**Background**

Injection moulders lose press time while a worker reaches into the mould. We need a take-out robot that enters from above, takes the moulding out and lays it on a conveyor. It normally sits on the press. For training and acceptance it also runs on its own stand. It is a middle-priced product, at 200 a year.

**Goals**

- Vertical stroke: 1,100 mm on a press, and at least 600 mm on the stand without touching the floor.
- Sideways travel at least 1,500 mm; travel in the mould's opening direction at least 600 mm.
- Payload 10 kg, besides the tool.
- Turn the moulding through 90°, from upright to flat.
- Be in and out of a mould 600 mm deep within 3 s. Complete a cycle with 1,000 mm of sideways travel within 8 s.
- Include a tool for flat-faced mouldings of 500 x 350 mm and larger.

**Constraints**

- Mounting face on the press: at most 600 x 300 mm. Nothing may rise more than 1,600 mm above it, because a crane passes there.
- Stand base within 1,700 x 1,200 mm, not bolted to the floor. Robot, stand and tool together weigh at most 550 kg.
- Supply: 230 V single phase, 2,000 W; air at 6 bar, which may sag to 5.
- Press signals to EUROMAP 67. Customers' tools fit ISO 9409-1-63-4-M6.
- An emergency stop must end all motion under control. The arm must not sink without power, and a stop must not release the moulding.
- Moulding hall: oil mist, dust and warm parts.

The designer's answer:

**Reaching over the press**

The brief describes a box: 1,500 mm along, 600 mm across and 1,100 mm down. An articulated arm based at the middle of the long side needs √(0.75² + 0.6² + 1.1²) = 1.46 m of reach, and its elbow swings through the crane's space. Three straight axes fill the box directly, so I take a beam, a cantilevered crosswise arm and a vertical arm. Their travels are 1,700, 700 and 1,100 mm.

The crane limit decides the vertical arm. Its foot parks 375 mm above the mounting face. A one-piece arm needs 1,100 mm of stroke plus 258 mm over its guide blocks, and the blocks start 25 mm up, so it ends at 1,758 mm. That is too high. Two stages of 550 mm each leave the cable chain as the highest point, at about 1,410 mm.

The second stage could have its own motor, but that motor would ride on the arm. Instead an endless belt runs round two pulleys on the first stage. One strand is clamped to the carriage and the other to the second stage, so the tool moves twice as far as the driven stage.

**Stiffness far from the column**

I estimate 22 kg for the crosswise carriage, 17 kg for both stages with the wrist, and 12.5 kg for tool and payload: 51.5 kg, up to 1.0 m in front of the beam's centreline. With the 20 kg arm this twists the beam by about 610 N m.

The beam is therefore a closed tube, 200 x 100 x 8 mm in S235. Its torsion constant is about 17.6 million mm⁴. An open channel with the same back and sides has 384 x 8³/3 = 66,000 mm⁴ and would hang visibly askew. Over the 745 mm from the riser's end to the carriage the tube twists 0.3 mrad, or about 0.55 mm at the cups with the arm right down.

The crosswise arm is a 70 x 105 mm hollow extrusion in 6063-T6. With 505 N at 895 mm from its root it sags 505 x 895³/(3 x 69,000 x 3.79 million) = 0.46 mm. The sprung cup stems take up such errors in depth, and a flat moulding allows them in height.

The riser's foot is only 510 x 260 mm, so its 8 mm side plates run out as a brace and carry the beam to 1,005 mm from the column's centre. The 300 x 200 x 6 mm column sees about 317 kg at 1.1 m, or 3.4 kN m. On a section modulus of 505,000 mm³ that is 7 MPa.

Two size 25 rails stand 130 mm apart on the beam. The 610 N m puts on average 610/0.13/2 = 2,350 N on each block, roughly a tenth of its dynamic rating. The lighter axes use size 20. Each rail lies on a milled seat against a milled shoulder.

**Driving the three axes**

A 2.2 m ball screw along the beam would whirl at about 700 rpm with a 25 mm shaft. The cycle needs a peak of 1.16 m/s, which is 1,400 rpm even at 50 mm lead. Toothed belts have no such limit. Each main belt is anchored at both ends, and the motor sits on the carriage; two idlers lift the belt round the pulley. This takes about half the belt of a circulating loop and leaves less to stretch.

- **Traverse:** 750 W through 7:1 to a 24-tooth, 8 mm pulley. This gives 370 N rated at 1.9 m/s and 1,100 N peak. About 120 kg moves. A sine ramp over 1 m in 1.35 s needs 2.7 m/s², or 325 N.
- **Crosswise:** 400 W through 7:1 to a 30-tooth, 5 mm pulley, for 250 N rated and 750 N peak. Drawing the part 180 mm off the mould in 0.4 s needs 51.5 x 5.55 = 286 N.
- **Vertical:** the drive feels the first stage once and everything below it twice: (9 + 2 x 20.5) x 9.81 = 491 N. I allow 535 N with chain and tubes. The 750 W motor gives 665 N rated and 1,600 N peak. Its 3.2 N m brake holds 3.2 x 7/0.0239 = 938 N. The belt anchors here grip ten teeth, so the peak is 160 N a tooth, still to be checked against the belt maker's limit.

Urethane buffers stand 5 mm beyond each travel, but take an axis only at homing speed. Zone switches therefore begin further out than the braking distance.

**Turning the moulding**

The wrist needs only two positions, so a cylinder does the work of a fourth servo. With the tool upright, 10 kg at the cup lips, 144 mm from the pivot, asks 14.1 N m; the tool brings this to about 16 N m. Lifting it 640 mm in 0.75 s, on a sine ramp that peaks at 5.6 m/s², raises this to 16 x 15.4/9.81 = 25 N m, still to be tested. A 50 mm bore pushing at 5 bar gives 982 N on a 27 mm lever, or 26.5 N m. Pulling, it loses the 20 mm rod's area and gives only 22.3 N m. So the rod pushes down behind the pivot to lift the tool.

A bronze crosshead in the fork keeps the link's side load off the rod. Shock absorbers take the swing and separate bolts set the angles. The tool carries four 63 mm cups on a 400 x 234 mm pattern, on two tubes whose clamps allow adjustment.

**Making two hundred a year**

This volume favours work without dedicated tools. The stand, riser and beam are sawn tube and laser-cut plate, welded, with the seats machined afterwards. Covers and trays are laser-cut and bent. Carriages, drive plates and the larger wrist parts are milled from 6061-T6, with further set-ups for the holes in their edges.

The crosswise arm and both stages justify extrusion dies: long constant sections, with the second stage's hollow serving as the tube duct. The three end caps are moulded ABS with 1° draft. At 600 caps a year their tools are the investment I am least sure of.

Motors, reducers, guides, belts, chains, cylinder and valves are bought. Three chains carry the leads: mains, press signals and air to the control box on the traverse carriage; motor leads and air to the hood; tubes to the wrist.

Assembly goes upwards: stand, riser, beam, then the traverse carriage with its arm. The crosswise carriage, both stages, wrist and tool follow, and last the control box, chains and covers. A screwed door in the control box opens onto the controller's plugs.

**Standing on a loose base**

The base is an L of 120 mm square tube on five levelling feet; the tool comes down in its open corner. Full traverse force could lift a foot, so on the stand I hold the traverse to 400 N and 1.2 m/s, and the crosswise axis to 300 N and 0.9 m/s. A limit dog in its lower seat ends the vertical travel at about 760 mm. With 100 mm of braking the cups stay 60 mm above the floor. Over the base tubes the controller stops at 680 mm.

**Check against the brief**

- Vertical stroke: met, 1,100 mm on a press; 680 mm at the worst place on the stand, where 600 mm is asked. There the lips of the level cups clear the column plate by only 926 - 680 - 242 = 4 mm, so with a moulding the controller must stop higher; at 600 mm it must be less than 84 mm deep.
- Other travels: met, 1,700 and 700 mm against 1,500 and 600 mm.
- Payload: drives, wrist and cups carry 10 kg at the cup lips by calculation. Lifting an upright 10 kg part at 5.6 m/s² needs 154 N. At 60 kPa four 50 mm cups, 47 mm inside the lip, would press with about 416 N, which at a friction of 0.5 holds 208 N. That is a factor of 1.35 where an upright load calls for 2, so a part could fall. The cups are therefore 63 mm: 416 x (60/47)² = 679 N holds 339 N, a factor of 2.2, though they take longer to evacuate. Below a friction of about 0.45 the factor drops under 2. To be tested; oily or deep parts need a gripper, for which an air line is ready.
- Flip: met, 90°.
- Times: the moves take 2.3 s in the mould and 7.15 s in all. That leaves 0.7 and 0.85 s for gripping and release; to be tested. On the stand, drawing the part off takes 286 of the 300 N allowed, before friction, so that move may have to be slower there.
- Tool for 500 x 350 mm parts: met, the cups cover 463 x 297 mm.
- Mounting face and height: met, 510 x 260 mm and about 1,410 mm, within 600 x 300 mm and 1,600 mm.
- Base: met, 1,510 x 1,030 mm within 1,700 x 1,200 mm. Stability without floor bolts: not shown; tipping over the two feet beside the open corner is to be worked out, then to be tested with the arm far out.
- Mass: estimated at 465 kg of the 550 kg allowed; to be weighed.
- Power: motors of 1,900 W and 38 W of 24 V loads come to 1,938 W. Losses would take that over the limit if all three motors gave full power together, but the cycle never moves more than two; to be measured. Air: at 5 bar the flip has only about 5% to spare during the lift, and a part whose mass lies 10 mm beyond the cup lips uses that up (154 N x 10 mm = 1.5 N m). Deep parts may have to be lifted more slowly; flip and vacuum are both to be tested at 5 bar.
- EUROMAP 67 and ISO 9409-1-63-4-M6: met by the press socket with its relay board, and by the tool flange; the signals are to be tested on a press.
- Stop: the drives brake first and lose torque after 0.5 s; the vertical brake closes, pilot checks lock the wrist and the vacuum stays on. The brake has 1.75 times the load. The sequence is to be tested. Nothing in the model keeps the vacuum if the air fails, so the ejectors need check valves, and the suction valves must be of a kind that stays open without power.
- Hall: wipers, sealed reducers and covers are fitted; endurance in oil mist is to be tested. The silicone cups suit warm parts but resist oil poorly, so their material must be settled once the buyer has named the parts' temperature. The control box's fan would draw the mist in, so fan and air outlet have filter mats. The fan's guard is screwed on from outside and the outlet's is glued on; the glue belongs in the endurance test. The mats slow the air, so the box's temperature under load is to be measured.
- Price: not costed; the cost at 200 a year must be worked out, and the buyer asked what middle-priced means.

design.py (build123d, millimetres) builds the pieces and their assembly, and ends with product, the parts list, where each made piece names the folder of its shop programs. Its other words: bodies: what moves as one, the first standing still; joins: how the copies of a body hold; joints: a tree, each at 0 in the pose drawn; stops: copies that meet at the end of a range; loops: pins that close a linkage; couples: gears, screws, belts and cables; followers: pushed along until they touch; cables: drawn only; order: each copy with the way it comes from, and how far; show: about six seconds of the product at work; yearly: how many are made in a year; spec: the ratings, loads, sizes and flows of such a product; drives: what moves each axis; tools: tool points with their payload; tolerances: datums, sizes and fits that matter, by piece. Part 1 of 5:

FILE: design.py
"""Three-servo take-out robot for an injection press, with a telescopic arm, flip wrist and four-cup tool, on its stand."""

import itertools
import math
from collections import defaultdict
from contextlib import contextmanager
from types import SimpleNamespace as Sizes

from build123d import *


RIGHT, LEFT, BACK, FRONT, UP, DOWN = (1, 0, 0), (-1, 0, 0), (0, 1, 0), (0, -1, 0), (0, 0, 1), (0, 0, -1)
ORIGIN = (0, 0, 0)


def both(half, about=0):
    return about - half, about + half


def grid(x, y, z):
    """All points with these coordinates; each is one number or several."""
    return list(itertools.product(*([v] if isinstance(v, (int, float)) else v for v in (x, y, z))))


def corners(u, v, r=0):
    """A rectangle, each corner with its radius."""
    return [(u[0], v[0], r), (u[1], v[0], r), (u[1], v[1], r), (u[0], v[1], r)]


def polar(radius, degrees, centre=(0, 0)):
    return centre[0] + radius * math.cos(math.radians(degrees)), centre[1] + radius * math.sin(math.radians(degrees))


def bolt_circle(diameter, z):
    return [(*polar(diameter / 2, angle), z) for angle in range(45, 360, 90)]


def frame(origin, x_way, z_way):
    return Plane(origin, x_dir=x_way, z_dir=z_way).location


def moved(place, points):
    return [tuple((place * Pos(point)).position) for point in points]


# Metric screws: pitch, clearance hole, counterbore, cap head, key, spanner
PITCH = {3: 0.5, 4: 0.7, 5: 0.8, 6: 1, 8: 1.25, 10: 1.5, 12: 1.75, 20: 2.5}
CLEARANCE = {3: 3.2, 4: 4.5, 5: 5.5, 6: 6.6, 8: 9, 12: 13.5}
COUNTERBORE = {4: 8.2, 5: 9.5, 6: 11, 8: 14.5}
CAP_HEAD = {3: 5.5, 4: 7, 5: 8.5, 6: 10, 8: 13}
KEY = {3: 2.5, 4: 3, 5: 4, 6: 5, 8: 6}
SPANNER = {4: 7, 5: 8, 6: 10, 8: 13, 10: 16, 12: 18, 20: 30}
LEAD_IN = 0.5
DOWEL_TIGHT, DOWEL_FREE = {4: 3.98, 6: 5.98, 8: 7.98}, {4: 4.03, 6: 6.03, 8: 8.03}  # reamed for m6 dowels

# Sheet gauges; each is bent to an inside radius of one thickness unless another is named
COVER_T, WALL_T, TRAY_T, BRACKET_T, BACKPLATE_T = 1.5, 2, 2.5, 4, 4

# Travel from the pose as drawn; the tool goes twice as far as the stage. Bolted to a press the robot has its full stroke and force.
# On this stand the limit dog sits in its lower seat, where it trips the overrun switch and stops the tool above the floor. The controller also ends
# the stage at 340 over the base tubes, and holds the traverse to 400 N and 1.2 m/s and the crosswise axis to 300 N and 0.9 m/s, so that no foot lifts
TRAVERSE_RANGE, CROSSWISE_RANGE, STAGE_STROKE, FLIP = (-200, 1500), (-500, 200), 550, 90
OVERRUN, TRIP = 5, 3  # from the end of a range to its buffer and to its overrun switch
STAND_STROKE = 380  # with 50 to brake, the cups stay 60 above the floor

# Stand. Each tube runs from start along heading, with the outside of the frame on its right
TUBE, TUBE_WALL, TUBE_R, BASE_TOP = 120, 4, 8, 230
FOOT_IN, FOOT_OUT, FOOT_THREAD, PAD, PAD_T = 80, 10, 20, 90, 20
FOOT_STUD = (46, 135)
BASE_TUBES = {
    "front": Sizes(length=600, mitres=(1, 1), feet=[], start=(-300, -690), heading=0),
    "inner": Sizes(length=910, mitres=(1, 0), feet=[FOOT_IN], start=(240, -750), heading=90),
    "leg": Sizes(length=910, mitres=(0, 1), feet=[-FOOT_IN], start=(300, -210), heading=0),
    "end": Sizes(length=550, mitres=(1, 1), feet=[], start=(1150, -270), heading=90),
    "rear": Sizes(length=1510, mitres=(1, 1), feet=[FOOT_IN], start=(1210, 220), heading=180),
    "side": Sizes(length=1030, mitres=(1, 1), feet=[FOOT_IN, -FOOT_IN], start=(-240, 280), heading=270),
}
COLUMN_PLATE = Sizes(length=580, width=320, t=12)
COLUMN = Sizes(w=300, d=200, wall=6, r=12, h=705)
GUSSET_T, GUSSET_Y = 10, both(80)
FLANGE_X, FLANGE_Y, FLANGE_T, FLANGE_STOCK = (-210, 300), both(130), 14, 15  # faced after welding
FLANGE_BOLT, FLANGE_WASHER_T, FLANGE_BOLTS = 12, 2.5, grid((-165, 45, 255), both(113), FLANGE_T)
COLUMN_AT = Pos(0, 0, BASE_TOP + COLUMN_PLATE.t)

# Riser, from the top of its foot plate
RISER = COLUMN_AT * Pos(0, 0, COLUMN.h + 2 * FLANGE_T)
RISER_H, RISER_HALF, RISER_T, RISER_X = 305, 95, 8, (-167, 1005)
RISER_TOP_T, RISER_TOP_STOCK = 10.5, 12  # faced after welding
RISER_OUTLINE = [(-172, 0), (275, 0), (250, 55, 40), (250, 118, 45), (RISER_X[1], 254, 25), (RISER_X[1], RISER_H),
                 (RISER_X[0], RISER_H), (RISER_X[0], 245, 15), (-147, 215, 30), (-147, 55, 40)]
BRACE_WINDOW = [(503, 212, 6), (815, 268, 6), (815, 282, 6), (503, 282, 6)]
LIFTING_EYES, LIFTING_EYE_D = [(-125, 276), (965, 277)], 38
RIB_X = (-105, 225)

# Traverse beam, from the middle of its top face over the column
BEAM_X, BEAM_W, BEAM_H, BEAM_WALL, BEAM_R = (-300, 2140), 200, 100, 8, 12
BEAM_SEAT_X, BEAM_SKIM = (RISER_X[0] - 2, RISER_X[1] + 2), 0.5  # milled flat where it lies on the riser
BEAM_SEAT = BEAM_SKIM - BEAM_H
BEAM = RISER * Pos(0, 0, RISER_H + RISER_TOP_T - BEAM_SEAT)
BEAM_BOLT_X, BEAM_BOLT_Y = (-140, 290, 510, 730, 950), both(55)
BEAM_DOWEL_X = (400, 840)  # reamed through riser and beam together, once they are bolted
RAIL_Y, RAIL_X, RAIL_PAD_W, RAIL_PAD_T = both(65), -200, 35, 5
DATUM_H, DATUM_W, SEAT_STOCK = 2.5, 4, 0.5  # each rail lies on a bare milled seat and against a milled shoulder
CAP_WALL, CAP_PLAY, CAP_DRAFT, BEAM_CAP_LAP, ARM_CAP_LAP = 3, 1, 1, 28, 18
CAP_SLOPE = math.tan(math.radians(CAP_DRAFT))
BEAM_CAP_RIM = [(0, BEAM_H), (0, -60), (BEAM_CAP_LAP, -BEAM_H), (BEAM_CAP_LAP, -2 * BEAM_H), (BEAM_H, -2 * BEAM_H), (BEAM_H, BEAM_H)]
BEAM_CAPS = [Pos(BEAM_X[0], 0, 0), Pos(BEAM_X[1], 0, 0) * Rot(0, 0, 180)]
BEAM_CAP_SCREWS = grid(15, both(60), -BEAM_H)
BEAM_TRAY_X, BEAM_TRAY_Z, BEAM_TRAY_W = (350, 2080), -120, 125
BEAM_TRAY_SCREWS = grid(range(390, BEAM_TRAY_X[1], 275), BEAM_W / 2, -62)
BEAM_TRAY_TIES, TIE_HOLE_D = grid((380, 680, 980), (135, 169, 203), BEAM_TRAY_Z), 6.5  # for cable ties, which are not drawn

# Profile guides: rail along x on z = 0, holes at a pitch of 60
GUIDE_25 = Sizes(w=23, h=22, screw=6, sink=9, block_w=48, block_l=84, body_l=58, top=40, under=5.5, holes=(35, 35), tap=8)
GUIDE_20 = Sizes(w=20, h=17.5, screw=5, sink=8.5, block_w=44, block_l=77.5, body_l=50.5, top=30, under=4.6, holes=(36, 32), tap=6.5)
RAIL_PITCH, RAIL_END, GUIDE_PLAY = 60, 20, 0.05
TRAVERSE_RAIL, CROSSWISE_RAIL, VERTICAL_RAIL = 2200, 1000, 820
BLOCK_GRIP = 8.5  # under the heads of the screws in size 20 blocks

# Toothed belts with their pulleys and anchors; the idlers are as large as high-flex steel cord asks on its back
BELT_8M = Sizes(pitch=8, width=30, back=2.6, tooth=3.3, groove=5, teeth=24, pulley_d=59.8, idler_d=100, size="Large", anchor=(64, 56, 16),
                clamp_t=8, clamp_screw=6, clamp_x=(12, 52), clamp_y=21, jack=6, jack_y=8, jack_z=6.5, block_l=20, block_screw=8, block_y=20)
BELT_5M = Sizes(pitch=5, width=25, back=1.7, tooth=2, groove=3.2, teeth=30, pulley_d=46.6, idler_d=60, size="Small", anchor=(40, 40, 12),
                clamp_t=5, clamp_screw=4, clamp_x=(7.5, 32.5), clamp_y=16, jack=5, jack_y=7, jack_z=5, block_l=16, block_screw=5, block_y=15)
HOIST_BELT = Sizes(**vars(BELT_5M) | dict(size="Long", anchor=(50, 40, 12), clamp_x=(10, 40), jack_y=10))  # the arm hangs on ten teeth
TAKE_UP, BELT_SQUEEZE, TOOTH_PLAY, BELT_PLANE, WHEEL_W, PULLEY_FLANGE = 10, 0.2, 0.2, 22, 32, 1.5
BEARING_6903 = Sizes(bore=17, inner=21.2, outer=21.8, d=30, w=7)
BEARING_6001 = Sizes(bore=12, inner=17.1, outer=17.7, d=28, w=8)
WHEEL_Z, WHEEL_SHOULDER_D, PIN_FLOAT, WASHER_T = BELT_PLANE - WHEEL_W / 2, 27, 0.3, 1.6
SEAT_PRESS = 0.01  # the middle of M7
WHEEL_SEAT_D, FORK_SEAT_D = BEARING_6903.d - SEAT_PRESS, BEARING_6001.d - SEAT_PRESS
PULLEY_WASHER_D, PULLEY_WASHER_T = 28, 3
IDLER_PIN = Sizes(foot=34, foot_t=5, collar=21, d=BEARING_6903.bore - 0.01, bore=8.3, length=WHEEL_Z + WHEEL_W + PIN_FLOAT, washer_t=4)
ECCENTRIC, TOMMY_HOLE_D = 1.5, 2.5  # turning the upper return pulley's pin tensions the doubling belt

# Servo motors and planetary reducers by frame size
FRAME_80 = Sizes(side=80, pilot=60, circle=70, screw=6, shaft=20, key=6, gear_l=50, length=100,
                 motor_pilot=70, motor_circle=90, motor_shaft=19, motor_shaft_l=35)
FRAME_60 = Sizes(side=60, pilot=40, circle=52, screw=5, shaft=14, key=5, gear_l=42, length=86,
                 motor_pilot=50, motor_circle=70, motor_shaft=14, motor_shaft_l=30)
DRIVE_PLATE_T, REDUCER_SINK, ADAPTER_T, MOTOR_FLANGE_T, PILOT_H = 15, 6.5, 12, 8, 3
MOTOR_CORE, ENCODER_L, PLUG_H, HUB_WALL, HUB_GRIP = (-16, -76), 28, 10, 12, 5

# Traverse carriage, from the top of its plate
SADDLE_T, SADDLE_SINK, ARM_SINK = 20, 7, 9
SADDLE_Z = RAIL_PAD_T + GUIDE_25.top + SADDLE_T
SADDLE = BEAM * Pos(0, 0, SADDLE_Z)
SADDLE_X, SADDLE_Y, SADDLE_STEP = (16, 484), (-105, 330), (212, 115)
SADDLE_BLOCKS = [Pos(point) for point in grid((60, 440), RAIL_Y, -SADDLE_T - GUIDE_25.top)]
CABLE_NOTCH_X, CABLE_NOTCH_W = 405, 70
STRIKER_X, STRIKER = (45, 476), (16, 72, 23)
STRIKER_SCREWS = grid(0, both(28), 0)
SHOULDER_HALF, SHOULDER_H, SHOULDER_SCREW_X = 109, 20, both(97)
TRAVERSE_STOP, TRAVERSE_STOP_SINK, TRAVERSE_BUFFER, TRAVERSE_BUFFER_Z = (20, 74, 43), 16, 20, 32
TRAVERSE_STOP_SCREWS = grid(0, both(27), 0)

# Upright bracket at the press end of the beam, from its face: its foot holds the belt's anchor, and its web the buffer
STOP_BRACKET = Sizes(l=42, w=66, h=50, web=16, back_r=28, buffer_z=39, sink=6, jack_sink=12, at=Pos(-257, 0, 0))
STOP_BRACKET_WINDOW = [(-32, 17, 6.5), (-10, 17, 6.5), (-10, 35, 6.5), (-32, 35, 11)]
STOP_BRACKET_SCREWS = grid(both(10, -STOP_BRACKET.l / 2), both(22), 0)
# The striker on that side reaches over the anchor, between its screws
LONG_STRIKER = Sizes(w=22, h=16, tip=STOP_BRACKET.at.position.X + TRAVERSE_BUFFER + OVERRUN - TRAVERSE_RANGE[0] - STRIKER_X[0])

# Control box and the cover over the cables at the arm's root
BOX_X, BOX_H, BOX_SKIRT, LID_Z, LID_R = 240, 282, 18, (267, 307), 22
BOX_Y = (SADDLE_Y[0] - 0.5, SADDLE_Y[1] + 0.5)
BOX_EDGE_SCREWS = grid(SADDLE_X[1], (-70, 80, 295), -SADDLE_T / 2)
BOX_SEAM_X, BOX_SEAM_Z = 258, (40, 240)
LID_SCREW_Y, LID_SCREW_Z = (-50, 275), 274
LID_NUTS, CLINCH_NUT = grid(SADDLE_X[1], LID_SCREW_Y, LID_SCREW_Z), Sizes(thread=4, d=7.9, h=2, shank=5.4, shank_l=0.9)
BACKPLATE_SCREWS = grid(224, (-70, 50, 175, 295), 0)
BOX_OUTLET, BOX_OUTLET_D = (BOX_X, 125, 100), 56
DOOR_Y, DOOR_Z, DOOR_LAP = (-80, 305), (35, 245), 18  # a screwed service door in the right wall
DOOR_SCREWS = grid(SADDLE_X[1], (DOOR_Y[0] - DOOR_LAP / 2, DOOR_Y[1] + DOOR_LAP / 2), (50, 225))
FAN, FAN_SCREWS = frame((425, BOX_Y[0], 183), RIGHT, BACK), grid(both(25), both(25), 0)
AIR_OUTLET, FILTER_BASE = (365, 205), 2  # the base is what the screws of the fan's filter guard clamp; the outlet's is glued on
FILTERS = {"Fan filter": Sizes(size=(62, 62), w=40, h=10, slots=5, holes=FAN_SCREWS, at=FAN * Pos(0, 0, -WALL_T) * Rot(180, 0, 0)),
           "Outlet filter": Sizes(size=(150, 100), w=80, h=10, slots=17, holes=[],
                                  at=frame((AIR_OUTLET[0], BOX_Y[1] + WALL_T, AIR_OUTLET[1]), RIGHT, BACK))}
ROOT_COVER_X, ROOT_COVER_H = 138, 83
ROOT_COVER_SCREWS = grid(SADDLE_X[0], (0, 100), -SADDLE_T / 2)

# Crosswise arm, from the middle of its underside over the beam
ARM_X, ARM_W, ARM_H, ARM_Y = 175, 70, 105, (-1170, 100)
ARM = SADDLE * Pos(ARM_X, 0, 0)
ARM_VOID_X, ARM_VOID_Z = (-29, 25), (10, 97)
ARM_RAIL_Z, ARM_RAIL_Y, ARM_BAND_Z = (26, 80), -1120, (14, 92)
ARM_DATUM_Z = (ARM_RAIL_Z[0] + GUIDE_20.w / 2, ARM_RAIL_Z[1] - GUIDE_20.w / 2)  # what milling leaves of the extruded band
ARM_DATUM_Y, ARM_OUTLINE = (ARM_Y[0] + ARM_CAP_LAP + 2, ARM_Y[1]), corners(both(ARM_W / 2), (0, ARM_H), 3)
ARM_SECTION = [ARM_OUTLINE[:2] + corners((ARM_W / 2, ARM_W / 2 + DATUM_H), ARM_BAND_Z) + ARM_OUTLINE[2:], corners(ARM_VOID_X, ARM_VOID_Z, 2)]
ARM_SCREWS, ARM_DOWELS = grid(both(16, -2), (-85, -30, 30, 85), 0), grid(-2, both(58), 0)
ARM_RAILS = [frame((ARM_W / 2, ARM_RAIL_Y, z), BACK, RIGHT) for z in ARM_RAIL_Z]
ARM_CAP_SCREWS, ARM_END_SCREWS, ARM_END_T = grid(both(15), 10, 0), grid(30, 0, (20, 85)), 3
ARM_TRAY_Y, ARM_TRAY_Z, ARM_TRAY_W = (-1050, -112), -4, 150
ARM_TRAY_SCREWS, ARM_TRAY_TIES = grid(-ARM_W / 2, range(-1015, ARM_TRAY_Y[1], 215), 23), grid((-166, -100), (-400, -650), ARM_TRAY_Z)

# Crosswise carriage, from the right face of its plate, on the vertical rail, level with the foot of the arm
HEAD_PLATE_T, HEAD_Y, HEAD_DROP = 15, -430, 119
HEAD_X = ARM_W / 2 + GUIDE_20.top + HEAD_PLATE_T
HEAD = ARM * Pos(HEAD_X, HEAD_Y, -HEAD_DROP)
HEAD_FRONT, HEAD_REAR, DECK_Z, DECK_T, MOTOR_Z = -215, 95, 350, 12, 287
REBATE, SEAT_R = 2, 7  # milled seats square the deck to the carriage plate and the drive plate, and carry the doubling block
HEAD_BLOCKS = [frame((-HEAD_PLATE_T - GUIDE_20.top, y, HEAD_DROP + z), BACK, RIGHT) for y in (55, -140) for z in ARM_RAIL_Z]
DECK_SCREWS = grid(-HEAD_PLATE_T / 2, (-185, -105, -25, 55), DECK_Z + REBATE)
DECK_FRONT, DECK_HOLE_D = -200, 30
DECK_HOLES = {"air": (-165, -148), "signals": (-207, 25), "valves": (-74, -92), "ejectors": (-84, -50), "chain": (-40, 0)}
DECK_TONGUE_X, DECK_TONGUE_Y = (-249, -181), -258
HANGER_HALF, HANGER_SCREW_X = 73, (-50, 0, 50)
HANGER_X = -HEAD_X - BELT_PLANE
DECK_SEATS = [((-HEAD_PLATE_T, 20), (2 * HEAD_FRONT, 2 * HEAD_REAR)), ((HANGER_X - DRIVE_PLATE_T - 1, HANGER_X), (-HANGER_HALF - 8, 2 * HEAD_REAR))]
HOOD_X, HOOD_TOP, HOOD_REAR, HOOD_R = (-243, 52), 410, 75, 20
HOOD_BAND_Z, HOOD_LEG_X, HOOD_LEG_Z = 330, -18, 113
HOOD_FRONT_SCREWS = grid(-HEAD_PLATE_T / 2, HEAD_FRONT, (135, 336))
HOOD_SIDE_SCREWS = grid(HOOD_X[0] + COVER_T, (-170, 50), DECK_Z + DECK_T / 2)
VENTS, VENT_PITCH, VENT_AT, VENT = 10, 10.3, (-76, 358), (38, 4.5)

# First stage: a channel, from its back at the foot
STAGE = HEAD * Pos(GUIDE_20.top, 0, 0)
STAGE_L, STAGE_W, STAGE_HALF, STAGE_WEB, STAGE_LEG, STAGE_END_T = 840, 40, 40, 14, 12, 10
STAGE_SIDE = [(0, STAGE_HALF, 1), (STAGE_W, STAGE_HALF, 1), (STAGE_W, STAGE_HALF - STAGE_LEG, 1), (STAGE_WEB, STAGE_HALF - STAGE_LEG, 1.5)]
STAGE_SECTION = [STAGE_SIDE + [(x, -y, r) for x, y, r in reversed(STAGE_SIDE)]]
STAGE_DATUM_Y = (GUIDE_20.w / 2, GUIDE_20.w / 2 + DATUM_W)
STAGE_RAIL = frame((0, 0, 20), UP, LEFT)
STAGE_BLOCKS = [frame((GUIDE_20.top, 0, z), UP, LEFT) for z in (64, 244)]
STAGE_END_SCREWS = grid((7, 26), both(34), 0)
STRIP_L, STRIP_X, STRIP_RETURN, STRIP_SCREWS = 860, (20, 87), 13, grid(30, -STAGE_HALF, (130, 430, 730))
CHEVRONS, CHEVRON_PITCH, CHEVRON_END, STRIP_EYE_D, JACK_PROUD = 3, 18, 20, 7, 15

# Each end plate has a bar that takes the belt's jack screws and overhangs to the left, with a stop screw in line with the carriage plate
STAGE_BAR_X, STAGE_BAR_Y = (-51, 13), (-60, -38)
STAGE_STOP = Sizes(d=15, head=12, thread=5, stud=18, reach=20, at=(-GUIDE_20.top - HEAD_PLATE_T / 2, sum(STAGE_BAR_Y) / 2, 0))
# The lower stop meets the plate's sole; the upper one comes down through hood and deck onto the floor of a slot
HEAD_SOLE, HEAD_TOP = STAGE_STOP.reach + OVERRUN, DECK_Z + REBATE
STOP_SLOT = Sizes(x=GUIDE_20.top + STAGE_BAR_X[0] - 4, y=both(14, STAGE_STOP.at[1]), z=STAGE_L - STAGE_STROKE - HEAD_SOLE, r=7.5)
HEAD_OUTLINE = [(-105, HEAD_SOLE, 6), (HEAD_REAR, HEAD_SOLE, 6), (HEAD_REAR, HEAD_TOP), (HEAD_FRONT, HEAD_TOP), (HEAD_FRONT, 115), (-105, 115, 15)]

# Doubling belt 1690-5M on the back of the first stage
RETURN_TEETH, RETURN_D, RETURN_X, RETURN_Z, RETURN_THROWS = 26, 40.2, 20, (30, 810), (0, ECCENTRIC)
RETURN_WHEELS = [frame((RETURN_X, STAGE_HALF, z), UP, BACK) for z in RETURN_Z]
DOUBLING_Y, DOUBLING_R = STAGE_HALF + BELT_PLANE, RETURN_D / 2 + BELT_5M.back
FIXED_GRIP = frame((GUIDE_20.top + RETURN_X - DOUBLING_R, DOUBLING_Y, 70), UP, LEFT)
MOVING_GRIP_Z, GRIP_SINK = 730, 5
# Each grip has a ledge on either side of the belt, on which its anchor is screwed down metal to metal
LEDGE_H, LEDGE_GAP = BELT_5M.back + BELT_5M.tooth + TOOTH_PLAY - BELT_SQUEEZE, BELT_5M.width + 0.2
GRIP_SEAT = ((DOUBLING_Y - BELT_5M.anchor[1] / 2 - SEAT_R, 2 * HEAD_REAR), (FIXED_GRIP.position.Z, FIXED_GRIP.position.Z + BELT_5M.anchor[0] + 0.1))

# Second stage, from the middle of its foot
RAM_L, RAM_W, RAM_D = 850, 40, 60
RAM_X = STAGE_WEB + GUIDE_20.top + RAM_W / 2
RAM = STAGE * Pos(RAM_X, 0, 0)
RAM_VOID = [(-12, -17), (-7, -17), (-7, -25), (7, -25), (7, -17), (15, -17), (15, 17), (7, 17), (7, 25), (-7, 25), (-7, 17), (-12, 17)]
RAM_SECTION = [corners(both(RAM_W / 2), both(RAM_D / 2), 2), [(x, y, 1.5) for x, y in RAM_VOID]]
RAM_RAIL = frame((-RAM_W / 2, 0, 15), UP, LEFT)
RAM_BLOCKS = [frame((STAGE_WEB + GUIDE_20.top, 0, z), UP, LEFT) for z in (70, 220)]
RAM_END_SCREWS, RAM_INLET_Z, RAM_OUTLET_Z, RAM_PORT_D = grid(both(13), both(23), 0), 755, 35, 28
MOVING_GRIP = frame((RETURN_X + DOUBLING_R - RAM_X, DOUBLING_Y, MOVING_GRIP_Z), UP, RIGHT)
CARRIER_SCREWS, CARRIER_SINK = grid(-16, RAM_D / 2, both(30, MOVING_GRIP_Z + 20)), 12
CARRIER_REACH = DOUBLING_Y + (BELT_5M.anchor[1] - RAM_D) / 2
RAM_BRACKET_Z = (675, 715, 862)
RAM_BRACKET_SCREWS = grid(RAM_W / 2, both(10), 688)

# Stops and buffers, which take an axis at homing speed. Each zone dog begins further from its buffer than the axis needs to brake from
# full speed (traverse 220 for 175, crosswise 90 for 78, vertical 75 for 50), and the controller allows only homing speed past the ramp
STOP, STOP_SINK, BUFFER, BUFFER_Z = (40, 20, 20), 5.5, 15, 12
STOP_SCREWS = grid((-21, -33), 0, 0)
ARM_STOP_X, BUFFER_STUD_L = -24, 9
ARM_STOPS = [frame((ARM_STOP_X, HEAD_Y + end + side * (HANGER_HALF + OVERRUN + BUFFER), ARM_H), (0, -side, 0), UP)
             for end, side in zip(CROSSWISE_RANGE, (-1, 1))]
BEAM_STOP = frame((STRIKER_X[1] + TRAVERSE_RANGE[1] + (STRIKER[0] + TRAVERSE_STOP[0]) / 2 + OVERRUN + TRAVERSE_BUFFER, 0, 0), LEFT, UP)
DOG_W, DOG_H, DOG_SINK = 12, 18, 5
DOGS = {"Switch dog": Sizes(length=30, screws=grid(both(8), 0, 0)), "Zone dog": Sizes(length=100, screws=grid(both(30), 0, 0))}
TRAVERSE_ZONE, CROSSWISE_ZONE, VERTICAL_ZONE, HOME_ZONE = 200, 85, 70, 35
SWITCH_D, SWITCH_L, SHORT_SWITCH_L, SWITCH_GAP = 12, 55, 40, 2
SADDLE_SWITCH_X, SADDLE_SWITCH_Y, HEAD_SWITCH_Y, STAGE_SWITCH_Y = 64, both(28), (-198, 84), -31
# On the back of the first stage, the front lane of dogs works the home and the bottom zone switch, and the rear lane the overrun switch
HOME_SWITCH_Z, OVERRUN_SWITCH_Z, BOTTOM_SWITCH_Z, ZONE_HALF = 66, 50, 255, DOGS["Zone dog"].length / 2
STAGE_SWITCHES = [(STAGE_SWITCH_Y, HOME_SWITCH_Z), (-STAGE_SWITCH_Y, OVERRUN_SWITCH_Z), (STAGE_SWITCH_Y, BOTTOM_SWITCH_Z)]
SADDLE_SWITCHES = [Pos(SADDLE_SWITCH_X, y, DOG_H + SWITCH_GAP - SADDLE_Z) for y in SADDLE_SWITCH_Y]
CROSSWISE_SWITCHES = [frame((ARM_W / 2 + SWITCH_GAP - HEAD_X, y, HEAD_DROP + ARM_H + 12), BACK, RIGHT) for y in HEAD_SWITCH_Y]
VERTICAL_SWITCHES = [frame((GUIDE_20.top - DOG_H - SWITCH_GAP, y, z), BACK, LEFT) for y, z in STAGE_SWITCHES]
BEAM_DOGS = [*(Pos(SADDLE_SWITCH_X + end - side * 8, SADDLE_SWITCH_Y[0], 0) for end, side in zip(TRAVERSE_RANGE, (-1, 1))),
             *(Pos(SADDLE_SWITCH_X + end - side * TRAVERSE_ZONE, SADDLE_SWITCH_Y[1], 0) for end, side in zip(TRAVERSE_RANGE, (-1, 1)))]
ARM_DOGS = [frame(((ARM_W - DOG_W) / 2, HEAD_Y + end + y - side * (CROSSWISE_ZONE - ZONE_HALF), ARM_H), BACK, UP)
            for end, y, side in zip(CROSSWISE_RANGE, HEAD_SWITCH_Y, (-1, 1))]
STAGE_DOGS = [frame((0, STAGE_SWITCH_Y, z), UP, LEFT)
              for z in (HOME_SWITCH_Z + HOME_ZONE - ZONE_HALF, BOTTOM_SWITCH_Z + STAGE_STROKE - VERTICAL_ZONE + ZONE_HALF)]
TOP_DOG = frame((0, -STAGE_SWITCH_Y, OVERRUN_SWITCH_Z - TRIP - DOGS["Switch dog"].length / 2), UP, LEFT)
LIMIT_DOG_SEATS = [frame((0, -STAGE_SWITCH_Y, OVERRUN_SWITCH_Z + stroke + TRIP + ZONE_HALF), UP, LEFT) for stroke in (STAND_STROKE, STAGE_STROKE)]


def belt_back(belt):
    """Height of a belt's back over the face that its anchors lie on."""
    return belt.anchor[2] + belt.back


# Drives. at: the pulley's axis on the face of its plate, x along the belt, y away from it; drop: from there to the anchors' face;
# run: where the belt starts on the link that it is anchored to; turn: of reducer and motor, to bring plugs and hub screw within reach
TRAVERSE_PULLEY, VERTICAL_PULLEY_Y = (359, BELT_PLANE, 66), -174
TRAVERSE = Sizes(belt=BELT_8M, size=FRAME_80, ratio=7, motor_l=125, brake=False, at=frame(TRAVERSE_PULLEY, RIGHT, FRONT), idlers=both(60),
                 drop=SADDLE_Z + TRAVERSE_PULLEY[2], run=STOP_BRACKET.at, length=2352, plugs=BACK, turn=Rot(0, 0, -90))
CROSSWISE = Sizes(belt=BELT_5M, size=FRAME_60, ratio=7, motor_l=110, brake=False, idlers=both(55),
                  at=frame((-HEAD_X - BELT_PLANE, 0, MOTOR_Z), BACK, RIGHT),
                  drop=MOTOR_Z - HEAD_DROP - ARM_H, run=frame((0, -1125, ARM_H), BACK, UP), length=1100, plugs=LEFT, turn=Rot())
# Both vertical idlers lie below the pulley, as far apart as the belt's clamps allow at the two ends of the stroke. The strand that rises from
# the lower one passes the belt on the upper one with 14.6 between the roots of the teeth and 10.6 between their tips
CLAMP_TO_IDLER = HOIST_BELT.anchor[0] + OVERRUN + 20
VERTICAL_IDLER_Z = (CLAMP_TO_IDLER, STAGE_L - TAKE_UP - STAGE_STROKE - CLAMP_TO_IDLER)
VERTICAL = Sizes(belt=HOIST_BELT, size=FRAME_80, ratio=7, motor_l=160, brake=True, idlers=[z - MOTOR_Z for z in VERTICAL_IDLER_Z],
                 at=frame((0, VERTICAL_PULLEY_Y, MOTOR_Z), UP, RIGHT), drop=-VERTICAL_PULLEY_Y - STAGE_HALF,
                 run=frame((BELT_PLANE - GUIDE_20.top, -STAGE_HALF, 0), UP, FRONT), length=STAGE_L - TAKE_UP, plugs=FRONT, turn=Rot())

# The traverse drive's window in the carriage, whose rear edge squares the drive plate, and the guard that shuts it off from the box
WINDOW_SIDE = [(78, -29, 7), (78, -19, 3), (113, -19, 7), (113, 19, 7), (85, 19, 3), (85, BELT_PLANE + DRIVE_PLATE_T, 7)]
BELT_WINDOW = [(TRAVERSE_PULLEY[0] + side * x, y, r) for side in (1, -1) for x, y, r in WINDOW_SIDE[::side]]
DRIVE_HALF, DRIVE_CROWN, GUARD_X, GUARD_Y = 82, 54, both(113, TRAVERSE_PULLEY[0]), (-30, BELT_PLANE + DRIVE_PLATE_T + 1)
GUARD_SCREWS = grid(both(25), DRIVE_CROWN, -DRIVE_PLATE_T / 2)

# Cable chains. at: near the middle of the bend, on the link that holds the fixed end; fixed, moving: from there to the end pivots
CHAIN_H, CHAIN_BAR, CHAIN_BAR_GAP, CHAIN_SIDE, CHAIN_END, CHAIN_PLAY = 35, 3.5, 3, 7, 30, 0.1
CHAIN_SIZES = {"Wide": Sizes(width=80, pitch=45, swing=35, pin=10), "Fine": Sizes(width=80, pitch=22, swing=30, pin=5),
               "Narrow": Sizes(width=50, pitch=25, swing=30, pin=11)}
TRAVERSE_CHAIN_Y = 170
TRAVERSE_CHAIN = Sizes(size="Wide", links=26, r=75, fixed=140, moving=775,
                       at=frame((1300, TRAVERSE_CHAIN_Y, (BEAM_TRAY_Z + SADDLE_Z) / 2), RIGHT, FRONT))
CROSSWISE_CHAIN = Sizes(size="Fine", links=33, r=100, fixed=160, moving=248,
                        at=frame((-135, -930, (ARM_TRAY_Z + DECK_Z - HEAD_DROP) / 2), FRONT, LEFT))
VERTICAL_CHAIN = Sizes(size="Narrow", links=36, r=88, fixed=533, moving=93, at=frame((47.5, 0, 927), UP, BACK))
CHAIN_FOOT_SCREWS = grid(-77, both(14), DECK_Z + DECK_T)
CHAIN_PLATE = Pos(SADDLE_X[1], TRAVERSE_CHAIN_Y, 0)
CHAIN_PLATE_SCREWS = grid((412, 470), both(46, TRAVERSE_CHAIN_Y), 0)
# Leads in the traverse chain, each with its diameter and its y, and the split gland frame that takes them into the box
TRAVERSE_LANES = {"air": (10, 143), "press": (10, 155), "guards": (7, 165.5), "pendant": (7, 174.5), "pressure": (4, 182), "earth": (4, 188),
                  "mains": (10, 197)}
ENTRY_X, ENTRY_WINDOW, ENTRY_SEAL_T = 432, (72, 22), 8

# Wrist, from the foot of the second stage
WRIST_PLATE_T, WRIST_EAR_T, WRIST_W, WRIST_L, WRIST_SINK = 20, 10, 64, 130, 7
WRIST_SCREWS = grid(both(12), both(57), 0)  # a straight driver passes the arm and the face strip
RAM_DOWELS, WRIST_DOWELS, DOWEL_DEPTH = grid(-16, both(12), 0), grid(both(13), 42, -WRIST_PLATE_T), 7
CYLINDER = Sizes(w=56, side=64, length=90, end_wall=8, cover=18, bore=50, stroke=50, rod=20, out=56.5, rod_tap=15, holes=(both(22), both(25)),
                 ports=(-10.5, -79.5), port_x=-32, port_d=9.7, boss=35, boss_h=2, pin_y=25)
CYLINDER_TOP, MOUNT_CHAMFER = -2 * WRIST_PLATE_T, (WRIST_W - CYLINDER.w) / 2
# Socket heads in the cylinder's front, by diameter, x and z; the rail with its two reed switches lies before the ports
CYLINDER_PLUGS, CYLINDER_PLUG_DEPTH = {"Cover plug": (7, (-16.5, -5.5, 5.5, 16.5), -12), "Cushion needle": (4, 0, -26), "Blanking plug": (12, 0, -41)}, 5.5
PLUG_PITCH, SWITCH_GROOVE = {4: 0.5, 7: 1, 12: 1}, Sizes(y=both(14), w=4, depth=3)
REED_RAIL = Sizes(y=(-24, -12), length=82, t=2, switch_l=20, switch_t=9)
REED_SCREWS = grid(-CYLINDER.w / 2, -16, both(14.5, -CYLINDER.length / 2))
ELBOW_Z, ELBOW_L, ELBOW_LEANS = 12, 22, (-45, 45)  # the flow controls' elbows lean toward each other
FLOW_CONTROLS = [frame((CYLINDER.port_x, 0, CYLINDER_TOP + z), (0, *polar(1, lean)), LEFT) for z, lean in zip(CYLINDER.ports, ELBOW_LEANS)]
UNION_SCREWS, UNIONS = grid(WRIST_W / 2, both(8), -30), grid((51, 73, 95), 0, -80)  # gripper air, two vacuum lines

# Flip linkage, from the pivot
# The rod pushes down behind the pivot, so the full bore lifts the tool: 27 N m upright at 5 bar, against 16 N m of tool and payload
ROD_Y, FORK_TOP, FORK_ROOT, FORK_GAP, FORK_ROOT_R, FORK_HUB, PIVOT_D = 25, 136, 48, 26, 10, 20, 12
PIVOT = RAM * Pos(0, -ROD_Y, CYLINDER_TOP - CYLINDER.length - FORK_TOP)
PIVOT_PIN = Sizes(d=PIVOT_D + 0.005, head_d=15.5, head_t=3, journal=WRIST_W + PIN_FLOAT, thread=8, tail=14, relief_d=6.2, relief=2)
FORK_HEAD, FORK_WAIST, FORK_HEEL = both(CYLINDER.side / 2, ROD_Y), 43, 77
FORK_OUTLINE = [(FORK_HEAD[0], FORK_TOP), (FORK_HEAD[0], 93, 10), (-FORK_HUB, 80), (-FORK_HUB, -FORK_HUB, 18), (12, -FORK_HUB, 10), (28, -4, 10),
                (44, -FORK_HUB, 10), (FORK_HEEL, -FORK_HUB), (FORK_HEEL, 10), (FORK_WAIST, 10, 10), (FORK_WAIST, 98, 10), (FORK_HEAD[1], 112),
                (FORK_HEAD[1], FORK_TOP)]
LEVER, LEVER_ANGLE, LINK_L, LINK_W, LINK_T, LINK_SLOT = 34, -35, 80, 14, 10, 10.4
LEVER_PIN = polar(LEVER, LEVER_ANGLE)
LINK_LEAN = math.degrees(math.asin((LEVER_PIN[0] - ROD_Y) / LINK_L))
CLEVIS_PIN = polar(LINK_L, 90 + LINK_LEAN, LEVER_PIN)
# The clevis is a crosshead: it runs in the fork's reamed bore and keeps the link's side load off the rod
GUIDE_BORE = 25
CLEVIS_W, CLEVIS_D, CLEVIS_NOSE, CLEVIS_H = 20, GUIDE_BORE - 0.1, 10, FORK_TOP - CYLINDER.out - CLEVIS_PIN[1]
CLEVIS_SLOT_Z, FLAP_SLOT_Y = 8, 18
FLAP_W, FLAP_FACE, FLAP_BOTTOM, FLAP_SINK, FLAP_BORE = 25, -33, -29, 5.5, PIVOT_D + 0.02
FLAP_SCREWS, FLAP_DOWELS = grid(both(7), FLAP_FACE, (-23, 4)), grid(both(8), FLAP_FACE, -7)
# At each end of the flip a shock absorber in one cheek takes the swing, and a bolt in the other sets the angle
STOP_R, STOP_X = 66, 22.5
STOP_BOLT = Sizes(size=8, length=25, head=5.3)
ABSORBER = Sizes(d=12, length=60, stroke=10, used=9, plunger=8, guided=16, tap=30)
FLIP_ENDS = {"upright": ((-FORK_HUB, STOP_R), FRONT), "level": ((STOP_R, -FORK_HUB), DOWN)}

# Tool flange after ISO 9409-1-63-4-M6: four M6 and a 6 mm pin on a circle of 63, round a 40 H7 recess
TOOL_FLANGE, TOOL_FLANGE_T, TOOL_FLANGE_Z, TOOL_CIRCLE, TOOL_RECESS, TOOL_RECESS_H = 80, 14, 33, 63, 40, 6
TOOL_FACE = FLAP_FACE - TOOL_FLANGE_T
TOOL_SCREWS = [(x, TOOL_FACE, TOOL_FLANGE_Z + z) for x, z, _ in bolt_circle(TOOL_CIRCLE, 0)]
TOOL_PIN = [(0, TOOL_FACE, TOOL_FLANGE_Z + TOOL_CIRCLE / 2)]
SPIGOT = Sizes(d=TOOL_RECESS - 0.05, seat=20, stub=20.05, length=5.5)

# Tool, from the middle of its plate's back
TOOL_AT = Pos(0, TOOL_FACE, TOOL_FLANGE_Z)
TOOL = PIVOT * TOOL_AT
TOOL_PLATE_W, TOOL_PLATE_H, TOOL_PLATE_T = 240, 224, 6
BAR_D, BAR_SEAT_D, BAR_WALL, BAR_L, BAR_Z = 20, 20.1, 2, 490, 90
CLAMP_W, CLAMP_D, CLAMP_Z, CLAMP_X, SLIT, PINCH_Z = 48, 32, (-21, 23), both(96), 2, 16.5
CLAMP_SCREWS = grid(both(12), CLAMP_D / 2, -15.5)
HOLDER_W, HOLDER_Z, CUP_X, STEM_Z, STEM_D, CUP_D, CUP_Y = 26, (-37, 23), both(200), -27, 10, 63, (-53, -75)
BARS = [Pos(0, -TOOL_PLATE_T - CLAMP_D / 2, 0) * Rot(0, turn, 0) * Pos(0, 0, -BAR_Z) for turn in (0, 180)]
BAR_CLAMPS = [bar * Pos(x, 0, 0) for bar in BARS for x in CLAMP_X]
SPARE_HOLES, PINCH_SINK, JUNCTION_BRANCH = grid(both(82), 0, both(50)), 5.5, 7
TUBE_CLIPS, TUBE_CLIP, TUBE_H = grid(both(68), -TOOL_PLATE_T, 0), (12, 26, 15), 10

# Bought units: length, width, height and place
BACKPLATE = frame((BOX_X + BACKPLATE_T, 0, 0), BACK, RIGHT)
DECK_TOP = Pos(0, 0, DECK_Z + DECK_T)
EAR, EAR_T, GLAND_Z, GLAND_REACH, UPRIGHT = 14, 2, (20, 46), 45, Rot(0, 0, 90)
CONTROLLER = Sizes(l=210, w=135, h=150, at=BACKPLATE * Pos(185, 200))
BOX_UNITS = {
    "Servo controller": CONTROLLER,
    "Safety relay": Sizes(l=100, w=45, h=115, at=BACKPLATE * Pos(-20, 240)),
    "Safety contactor pair": Sizes(l=90, w=56, h=58, at=BACKPLATE * Pos(293, 70) * UPRIGHT),
}
SADDLE_UNITS = {
    "Power supply": Sizes(l=129, w=30, h=82, at=Pos(328, -84, 0)),
    "Braking resistor": Sizes(l=64, w=40, h=22, at=Pos(432, -54, 0)),
    "Line filter": Sizes(l=64, w=50, h=35, at=Pos(352, 295, 0)),
    "Mains terminals": Sizes(l=50, w=48, h=42, at=Pos(440, 295, 0)),
}
ENTRY_UNITS = {"Cable entry": Sizes(l=80, w=32, h=20, at=Pos(ENTRY_X, TRAVERSE_CHAIN_Y, BRACKET_T) * UPRIGHT)}
MANIFOLD, EJECTORS = Sizes(l=85, w=60, h=38, at=DECK_TOP * Pos(-100, -165)), Sizes(l=51, w=60, h=36, at=DECK_TOP * Pos(-145, 35))
DECK_UNITS = {"Valve manifold": MANIFOLD, "Ejector pair": EJECTORS}
RISER_UNITS = {
    "Mains socket": Sizes(l=60, w=43, h=60, at=frame((-100, RISER_HALF, 110), RIGHT, BACK)),
    "Circuit breaker": Sizes(l=110, w=80, h=85, at=frame((0, RISER_HALF, 205), UP, BACK)),
    "Press socket": Sizes(l=75, w=57, h=70, at=frame((85, RISER_HALF, 60), RIGHT, BACK)),
    "Filter regulator": Sizes(l=90, w=50, h=56, at=frame((188, RISER_HALF, 130), RIGHT, BACK)),
}
COLUMN_UNITS = {"Pendant": Sizes(l=260, w=170, h=50, at=frame((0, COLUMN.d / 2, 480), UP, BACK))}
TOOL_UNITS = {"Tube junction": Sizes(l=72, w=30, h=20, at=frame((0, -TOOL_PLATE_T, 0), RIGHT, FRONT))}

# The controller's keyed sockets: diameter, y and z on its face behind the door; x and z of the small ones on its front end
FACE_SOCKETS = {"crosswise encoder": (16, 92, 198), "crosswise power": (16, 92, 230), "vertical encoder": (16, 112, 198),
                "vertical power": (16, 112, 230), "signals": (16, 132, 198), "pendant": (16, 174.5, 230), "pressure": (10, 186, 160),
                "traverse power": (16, 222, 160), "traverse encoder": (16, 248, 160), "mains": (16, 276, 160)}
END_SOCKETS = {"end switch": (266, 145), "zone switch": (280, 145), "relay board": (300, 190), "24 V": (340, 165), "resistor": (380, 145),
               "fan": (380, 183), "safety relay": (330, 240)}
# Push-in fittings, x and z: behind the manifold and before the ejectors; the manifold's inlet is an elbow over the deck's air hole
VALVE_PORTS = {"suck 1": (-134, 373), "blow": (-117, 373), "suck 2": (-100, 373), "grip": (-83, 390), "level": (-66, 390), "upright": (-66, 373)}
EJECTOR_PORTS = {"suck 1": (-162, 373), "blow": (-145, 373), "suck 2": (-128, 373), "vacuum 1": (-150, 390), "vacuum 2": (-128, 390)}
FITTING_D, FITTING_L, INLET_Z = 12, 12, 372

# Earth lugs, each on a screw or a weld stud of its own, on a bare patch; x is the way of its wire
LUG_T, LUG_L, LUG_Z = 1.5, 16, 3
EARTH_LUGS = {"supply": frame((-125, RISER_HALF, 215), DOWN, BACK), "riser": frame((230, RISER_HALF, 230), RIGHT, BACK),
              "brace": frame((400, RISER_HALF, 215), UP, BACK), "tray": frame((400, 212, BEAM_TRAY_Z - TRAY_T), FRONT, DOWN),
              "backplate": frame((BOX_X + BACKPLATE_T, 312, 185), DOWN, RIGHT), "to deck": frame((BOX_X + BACKPLATE_T, 160, 40), FRONT, RIGHT),
              "wall": frame((460, BOX_Y[1], 120), DOWN, FRONT), "door": frame((SADDLE_X[1] + WALL_T, 285, 150), DOWN, LEFT),
              "lid": frame((420, 312, LID_Z[1] - COVER_T), RIGHT, DOWN), "deck": Pos(-211, -141, DECK_Z + DECK_T)}

# Circuit boards on spacers
BOARD_L, BOARD_W, BOARD_T, SPACER_H = 110, 70, 1.6, 10
BOARD_HOLES = grid(both(50), both(30), 0)
RELAY_BOARD, IO_BOARD = BACKPLATE * Pos(-25, 168), DECK_TOP * Pos(-200, -75) * UPRIGHT

# The level of the leads under the deck, and the clip that keeps the switches' leads behind the carriage plate
UNDER_DECK = DECK_Z - CHAIN_H / 2
LEAD_CLIP, CLIP_D, CLIP_REACH = frame((0, 87, 290), BACK, RIGHT), 10, 16


# Features. Each works on the part that is being built; way is the side that a hole opens to.

def block(x, y, z, mode=Mode.ADD):
    with Locations((min(x), min(y), min(z))):
        Box(abs(x[1] - x[0]), abs(y[1] - y[0]), abs(z[1] - z[0]), align=Align.MIN, mode=mode)


def posts(points, way, d, length, mode=Mode.ADD):
    with Locations(*(Plane(point, z_dir=way) for point in points)):
        Cylinder(d / 2, length, align=(Align.CENTER, Align.CENTER, Align.MIN), mode=mode)


def holes(points, way, d, depth):
    posts(points, -Vector(way), d, depth, Mode.SUBTRACT)


def shifted(points, way, distance):
    return [tuple(Vector(point) + Vector(way) * distance) for point in points]


def screw_holes(points, way, size, thickness, sink=0):
    """Clearance holes through a piece that seats at points, with the heads toward way."""
    tops = shifted(points, way, thickness)
    holes(tops, way, CLEARANCE[size], thickness)
    if sink:
        holes(tops, way, COUNTERBORE[size], sink)


def seat(point, way, d, depth):
    """A bore with a chamfered mouth."""
    holes([point], way, d, depth)
    with Locations(Plane(point, z_dir=way)):
        Cone(d / 2 - LEAD_IN, d / 2 + LEAD_IN, 2 * LEAD_IN, align=(Align.CENTER, Align.CENTER, Align.MAX), mode=Mode.SUBTRACT)


def outline(plane, points):
    """A polygon; a third number rounds that corner."""
    with BuildSketch(plane) as drawn:
        Polygon(*(point[:2] for point in points), align=None)
        for u, v, r in (point for point in points if len(point) > 2 and point[2]):
            fillet(drawn.vertices().sort_by_distance((u, v, 0))[0], r)
    return drawn.sketch


def prism(axis, points, span, mode=Mode.ADD):
    """An outline in the two other axes, extruded over span along axis."""
    plane, way = {"x": (Plane.YZ.offset(span[0]), RIGHT), "y": (Plane.XZ.offset(-span[0]), BACK), "z": (Plane.XY.offset(span[0]), UP)}[axis]
    extrude(outline(plane, points), span[1] - span[0], dir=way, mode=mode)


def turned(profile, mode=Mode.ADD):
    """A profile of (diameter, z), revolved about z."""
    revolve(outline(Plane.XZ, [(d / 2, z) for d, z in profile]), Axis.Z, mode=mode)


def hexagon(across, span, mode=Mode.ADD):
    prism("z", [polar(across / math.sqrt(3), angle) for angle in range(0, 360, 60)], span, mode)


def flange(edge, out, up, leg, t, r=None):
    """A square bend and its leg. edge: where the sheet's inner face ends; it ran toward out and turns toward up."""
    (start, end), r = map(Vector, edge), r or t
    with BuildSketch(Plane(start + Vector(up) * r, x_dir=out, z_dir=Vector(out).cross(Vector(up)))) as bend:
        Circle(r + t)
        Circle(r, mode=Mode.SUBTRACT)
        Rectangle(2 * (r + t), 2 * (r + t), align=(Align.MIN, Align.MAX), mode=Mode.INTERSECT)
        if leg:
            with Locations((r, 0)):
                Rectangle(t, leg, align=Align.MIN)
    extrude(bend.sketch, (end - start).length, dir=(end - start).normalized())


# Hole patterns that several pieces share

def each(places, points):
    return [point for place in places for point in moved(place, points)]


def rail_holes(length):
    return grid(range(RAIL_END, length, RAIL_PITCH), 0, 0)


def block_holes(guide):
    return grid(both(guide.holes[0] / 2), both(guide.holes[1] / 2), guide.top)


def clamp_holes(belt, z=0):
    return grid(belt.clamp_x, both(belt.clamp_y), z)


def jack_holes(belt):
    return grid(0, both(belt.jack_y), belt.jack_z)


def tension_holes(belt):
    return grid(-belt.block_l / 2, both(belt.block_y), 0)


def anchors(drive):
    """The fixed and the tensioned end of a belt, each with x toward the span."""
    return [drive.run, drive.run * Pos(drive.length, 0, 0) * Rot(0, 0, 180)]


def tension_blocks(drive):
    return [place * Pos(-gap, 0, 0) for place, gap in zip(anchors(drive), (0, TAKE_UP))]


def idler_centres(drive):
    return grid(drive.idlers, belt_back(drive.belt) + drive.belt.idler_d / 2 - drive.drop, 0)


def pulley_span(belt):
    return both(belt.width / 2 + 1 + PULLEY_FLANGE, BELT_PLANE)


def hub_screw(size):
    return size.motor_shaft / 2 + 4, 0, 20 - size.length


def motor_plugs(drive):
    """Encoder and power plug, on the motor's axis."""
    return grid(0, 0, (ENCODER_L / 2 - drive.motor_l, ENCODER_L + 12 - drive.motor_l))


def motor_place(drive):
    return drive.at * drive.turn * Pos(0, 0, -DRIVE_PLATE_T - drive.size.length)


def chain_end_place(chain, side):
    """The pivot of the fixed (-1) or the moving (1) end."""
    return Pos(-chain.moving, chain.r, 0) * Rot(0, 0, 180) if side > 0 else Pos(-chain.fixed, -chain.r, 0)


def chain_end_holes(size, side):
    return grid(side * CHAIN_END / 3, -CHAIN_H / 2, both(size.width / 2 - 15))


def chain_holes(chain, side):
    return moved(chain_end_place(chain, side), chain_end_holes(CHAIN_SIZES[chain.size], side))


def ear_holes(unit):
    return grid(both((unit.l + EAR) / 2), 0, 0)


def unit_holes(units):
    return [point for unit in units.values() for point in moved(unit.at, ear_holes(unit))]


def lug_holes(*names):
    return each([EARTH_LUGS[name] for name in names], [ORIGIN])


def socket(name, out=PLUG_H):
    """A point on the axis of one of the controller's sockets, so far from its case."""
    x, y, _ = CONTROLLER.at.position
    if name in FACE_SOCKETS:
        return x + CONTROLLER.h + out, *FACE_SOCKETS[name][1:]
    return END_SOCKETS[name][0], y - CONTROLLER.l / 2 - out, END_SOCKETS[name][1]


def valve_port(name, out=FITTING_L):
    return VALVE_PORTS[name][0], MANIFOLD.at.position.Y + MANIFOLD.w / 2 + out, VALVE_PORTS[name][1]

def ejector_port(name, out=FITTING_L):
    return EJECTOR_PORTS[name][0], EJECTORS.at.position.Y - EJECTORS.w / 2 - out, EJECTOR_PORTS[name][1]


def foot_holes(tube):
    return grid([x % tube.length for x in tube.feet], -FOOT_OUT, -TUBE / 2)


def seen_from(link, other):
    return link.inverse() * other


BEAM_END_THREADS = moved(STOP_BRACKET.at, STOP_BRACKET_SCREWS) + moved(tension_blocks(TRAVERSE)[1], tension_holes(BELT_8M))
BEAM_FIXTURE_HOLES = BEAM_END_THREADS[2:]  # in line with these threads the weldment is screwed to its fixture
SHOULDER_SCREWS = grid(SHOULDER_SCREW_X, -TRAVERSE_PULLEY[2], -DRIVE_PLATE_T / 2)
HANGER_SCREWS = grid(HANGER_SCREW_X, DECK_Z + REBATE - MOTOR_Z, -DRIVE_PLATE_T / 2)
TRAVERSE_CHAIN_TOP = moved(seen_from(SADDLE, BEAM) * TRAVERSE_CHAIN.at, chain_holes(TRAVERSE_CHAIN, 1))
CROSSWISE_CHAIN_TOP = moved(seen_from(HEAD, ARM) * CROSSWISE_CHAIN.at, chain_holes(CROSSWISE_CHAIN, 1))
VERTICAL_CHAIN_TOP = moved(seen_from(RAM, HEAD) * VERTICAL_CHAIN.at, chain_holes(VERTICAL_CHAIN, 1))
VERTICAL_CHAIN_FOOT = moved(VERTICAL_CHAIN.at, chain_holes(VERTICAL_CHAIN, -1))
CHAIN_FOOT = DECK_TOP * Pos(VERTICAL_CHAIN_FOOT[0][0], 0, 0)


# Stand

def base_tube(tube):
    half = TUBE / 2
    with BuildPart() as part:
        prism("x", corners(both(half), both(half), TUBE_R), (0, tube.length))
        prism("x", corners(both(half - TUBE_WALL), both(half - TUBE_WALL), TUBE_R - TUBE_WALL), (0, tube.length), Mode.SUBTRACT)
        for x, inward, mitred in zip((0, tube.length), (1, -1), tube.mitres):
            if mitred:
                prism("z", [(x - inward * half, -TUBE), (x + inward * 3 * half, TUBE), (x - inward * half, TUBE)], both(TUBE), Mode.SUBTRACT)
        if tube.feet:
            holes(foot_holes(tube), DOWN, FOOT_THREAD + 3, TUBE_WALL)
    return part.part


def make_base_front_tube():
    return base_tube(BASE_TUBES["front"])


def make_base_inner_tube():
    return base_tube(BASE_TUBES["inner"])


def make_base_leg_tube():
    return base_tube(BASE_TUBES["leg"])


def make_base_end_tube():
    return base_tube(BASE_TUBES["end"])


def make_base_rear_tube():
    return base_tube(BASE_TUBES["rear"])


def make_base_side_tube():
    return base_tube(BASE_TUBES["side"])


def make_foot_pad():
    with BuildPart() as part:
        prism("z", corners(both(PAD / 2), both(PAD / 2), 5), (-PAD_T, 0))
        holes([ORIGIN], UP, FOOT_THREAD, PAD_T)
    return part.part


def make_column_plate():
    plate, vent_d = COLUMN_PLATE, 40
    with BuildPart() as part:
        prism("z", corners(both(plate.length / 2), both(plate.width / 2), 5), (0, plate.t))
        holes([ORIGIN], DOWN, vent_d, plate.t)
    return part.part


def make_column():
    with BuildPart() as part:
        for wall, mode in ((0, Mode.ADD), (COLUMN.wall, Mode.SUBTRACT)):
            prism("z", corners(both(COLUMN.w / 2 - wall), both(COLUMN.d / 2 - wall), COLUMN.r - wall), (0, COLUMN.h), mode)
        holes(unit_holes(COLUMN_UNITS), BACK, 4, COLUMN.wall)
    return part.part


def make_foot_gusset():
    reach, top, height, snipe = 135, 45, 155, 10
    with BuildPart() as part:
        prism("y", [(snipe, 0), (reach, 0), (reach, snipe), (top, height, 15), (0, height), (0, snipe)], both(GUSSET_T / 2))
    return part.part


def make_head_gusset():
    reach, height, snipe = 35, 45, 8
    with BuildPart() as part:
        prism("y", [(snipe, 0), (reach, 0), (reach, -snipe), (snipe, -height), (0, -height), (0, -snipe)], both(GUSSET_T / 2))
    return part.part


def make_column_flange():
    with BuildPart() as part:
        prism("z", corners(FLANGE_X, FLANGE_Y, 8), (0, FLANGE_T))
        holes(FLANGE_BOLTS, UP, FLANGE_BOLT, FLANGE_T)
    return part.part


# Riser and beam

def make_riser_foot():
    with BuildPart() as part:
        prism("z", corners(FLANGE_X, FLANGE_Y, 8), (0, FLANGE_T))
        holes(FLANGE_BOLTS, UP, CLEARANCE[FLANGE_BOLT], FLANGE_T)
    return part.part


def riser_side(y):
    prism("y", RISER_OUTLINE, y)
    prism("y", BRACE_WINDOW, y, Mode.SUBTRACT)
    holes([(x, y[0], z) for x, z in LIFTING_EYES], FRONT, LIFTING_EYE_D, RISER_T)


def make_riser_front():
    with BuildPart() as part:
        riser_side((-RISER_HALF, RISER_T - RISER_HALF))
    return part.part


def make_riser_rear():
    with BuildPart() as part:
        riser_side((RISER_HALF - RISER_T, RISER_HALF))
        holes(unit_holes(RISER_UNITS) + lug_holes("supply", "riser", "brace"), BACK, 4, RISER_T)
    return part.part


def make_riser_rib():
    with BuildPart() as part:
        block(both(RISER_T / 2), both(RISER_HALF - RISER_T), (0, RISER_H))
        prism("x", corners(both(40), both(80, RISER_H / 2), 30), both(RISER_T / 2), Mode.SUBTRACT)
    return part.part


def make_riser_top():
    with BuildPart() as part:
        prism("z", corners(RISER_X, both(BEAM_W / 2 - 1), 4), (0, RISER_TOP_T))
        screw_holes(grid(BEAM_BOLT_X, BEAM_BOLT_Y, 0), UP, 8, RISER_TOP_T)
        holes(grid(BEAM_DOWEL_X, 0, 0), DOWN, DOWEL_TIGHT[8], RISER_TOP_T)
    return part.part


def make_traverse_beam():
    with BuildPart() as part:
        for wall, mode in ((0, Mode.ADD), (BEAM_WALL, Mode.SUBTRACT)):
            prism("x", corners(both(BEAM_W / 2 - wall), (wall - BEAM_H, -wall), BEAM_R - wall), BEAM_X, mode)
        block(BEAM_SEAT_X, both(BEAM_W), (-BEAM_H, BEAM_SEAT), Mode.SUBTRACT)
        holes(grid(BEAM_BOLT_X, BEAM_BOLT_Y, -BEAM_H), DOWN, 8, BEAM_WALL)
        holes(grid(BEAM_DOWEL_X, 0, -BEAM_H), DOWN, DOWEL_FREE[8], BEAM_WALL)
        holes(each(BEAM_CAPS, BEAM_CAP_SCREWS), DOWN, 4, BEAM_WALL)
        screw_holes(shifted(BEAM_FIXTURE_HOLES, DOWN, BEAM_H), UP, 8, BEAM_WALL)
        holes(each([Pos(RAIL_X, y, 0) for y in RAIL_Y], rail_holes(TRAVERSE_RAIL)), UP, GUIDE_25.screw, BEAM_WALL)
        holes(BEAM_END_THREADS + moved(BEAM_STOP, TRAVERSE_STOP_SCREWS), UP, 8, BEAM_WALL)
        holes(each(BEAM_DOGS, DOGS["Switch dog"].screws), UP, 4, BEAM_WALL)
        holes(BEAM_TRAY_SCREWS, BACK, 5, BEAM_WALL)
    return part.part


def make_rail_pad():
    with BuildPart() as part:
        block((0, TRAVERSE_RAIL), both(RAIL_PAD_W / 2), (0, RAIL_PAD_T))
        block((0, TRAVERSE_RAIL), (-RAIL_PAD_W / 2, -GUIDE_25.w / 2), (0, RAIL_PAD_T + DATUM_H))
        holes(rail_holes(TRAVERSE_RAIL), DOWN, GUIDE_25.screw, RAIL_PAD_T)
    return part.part
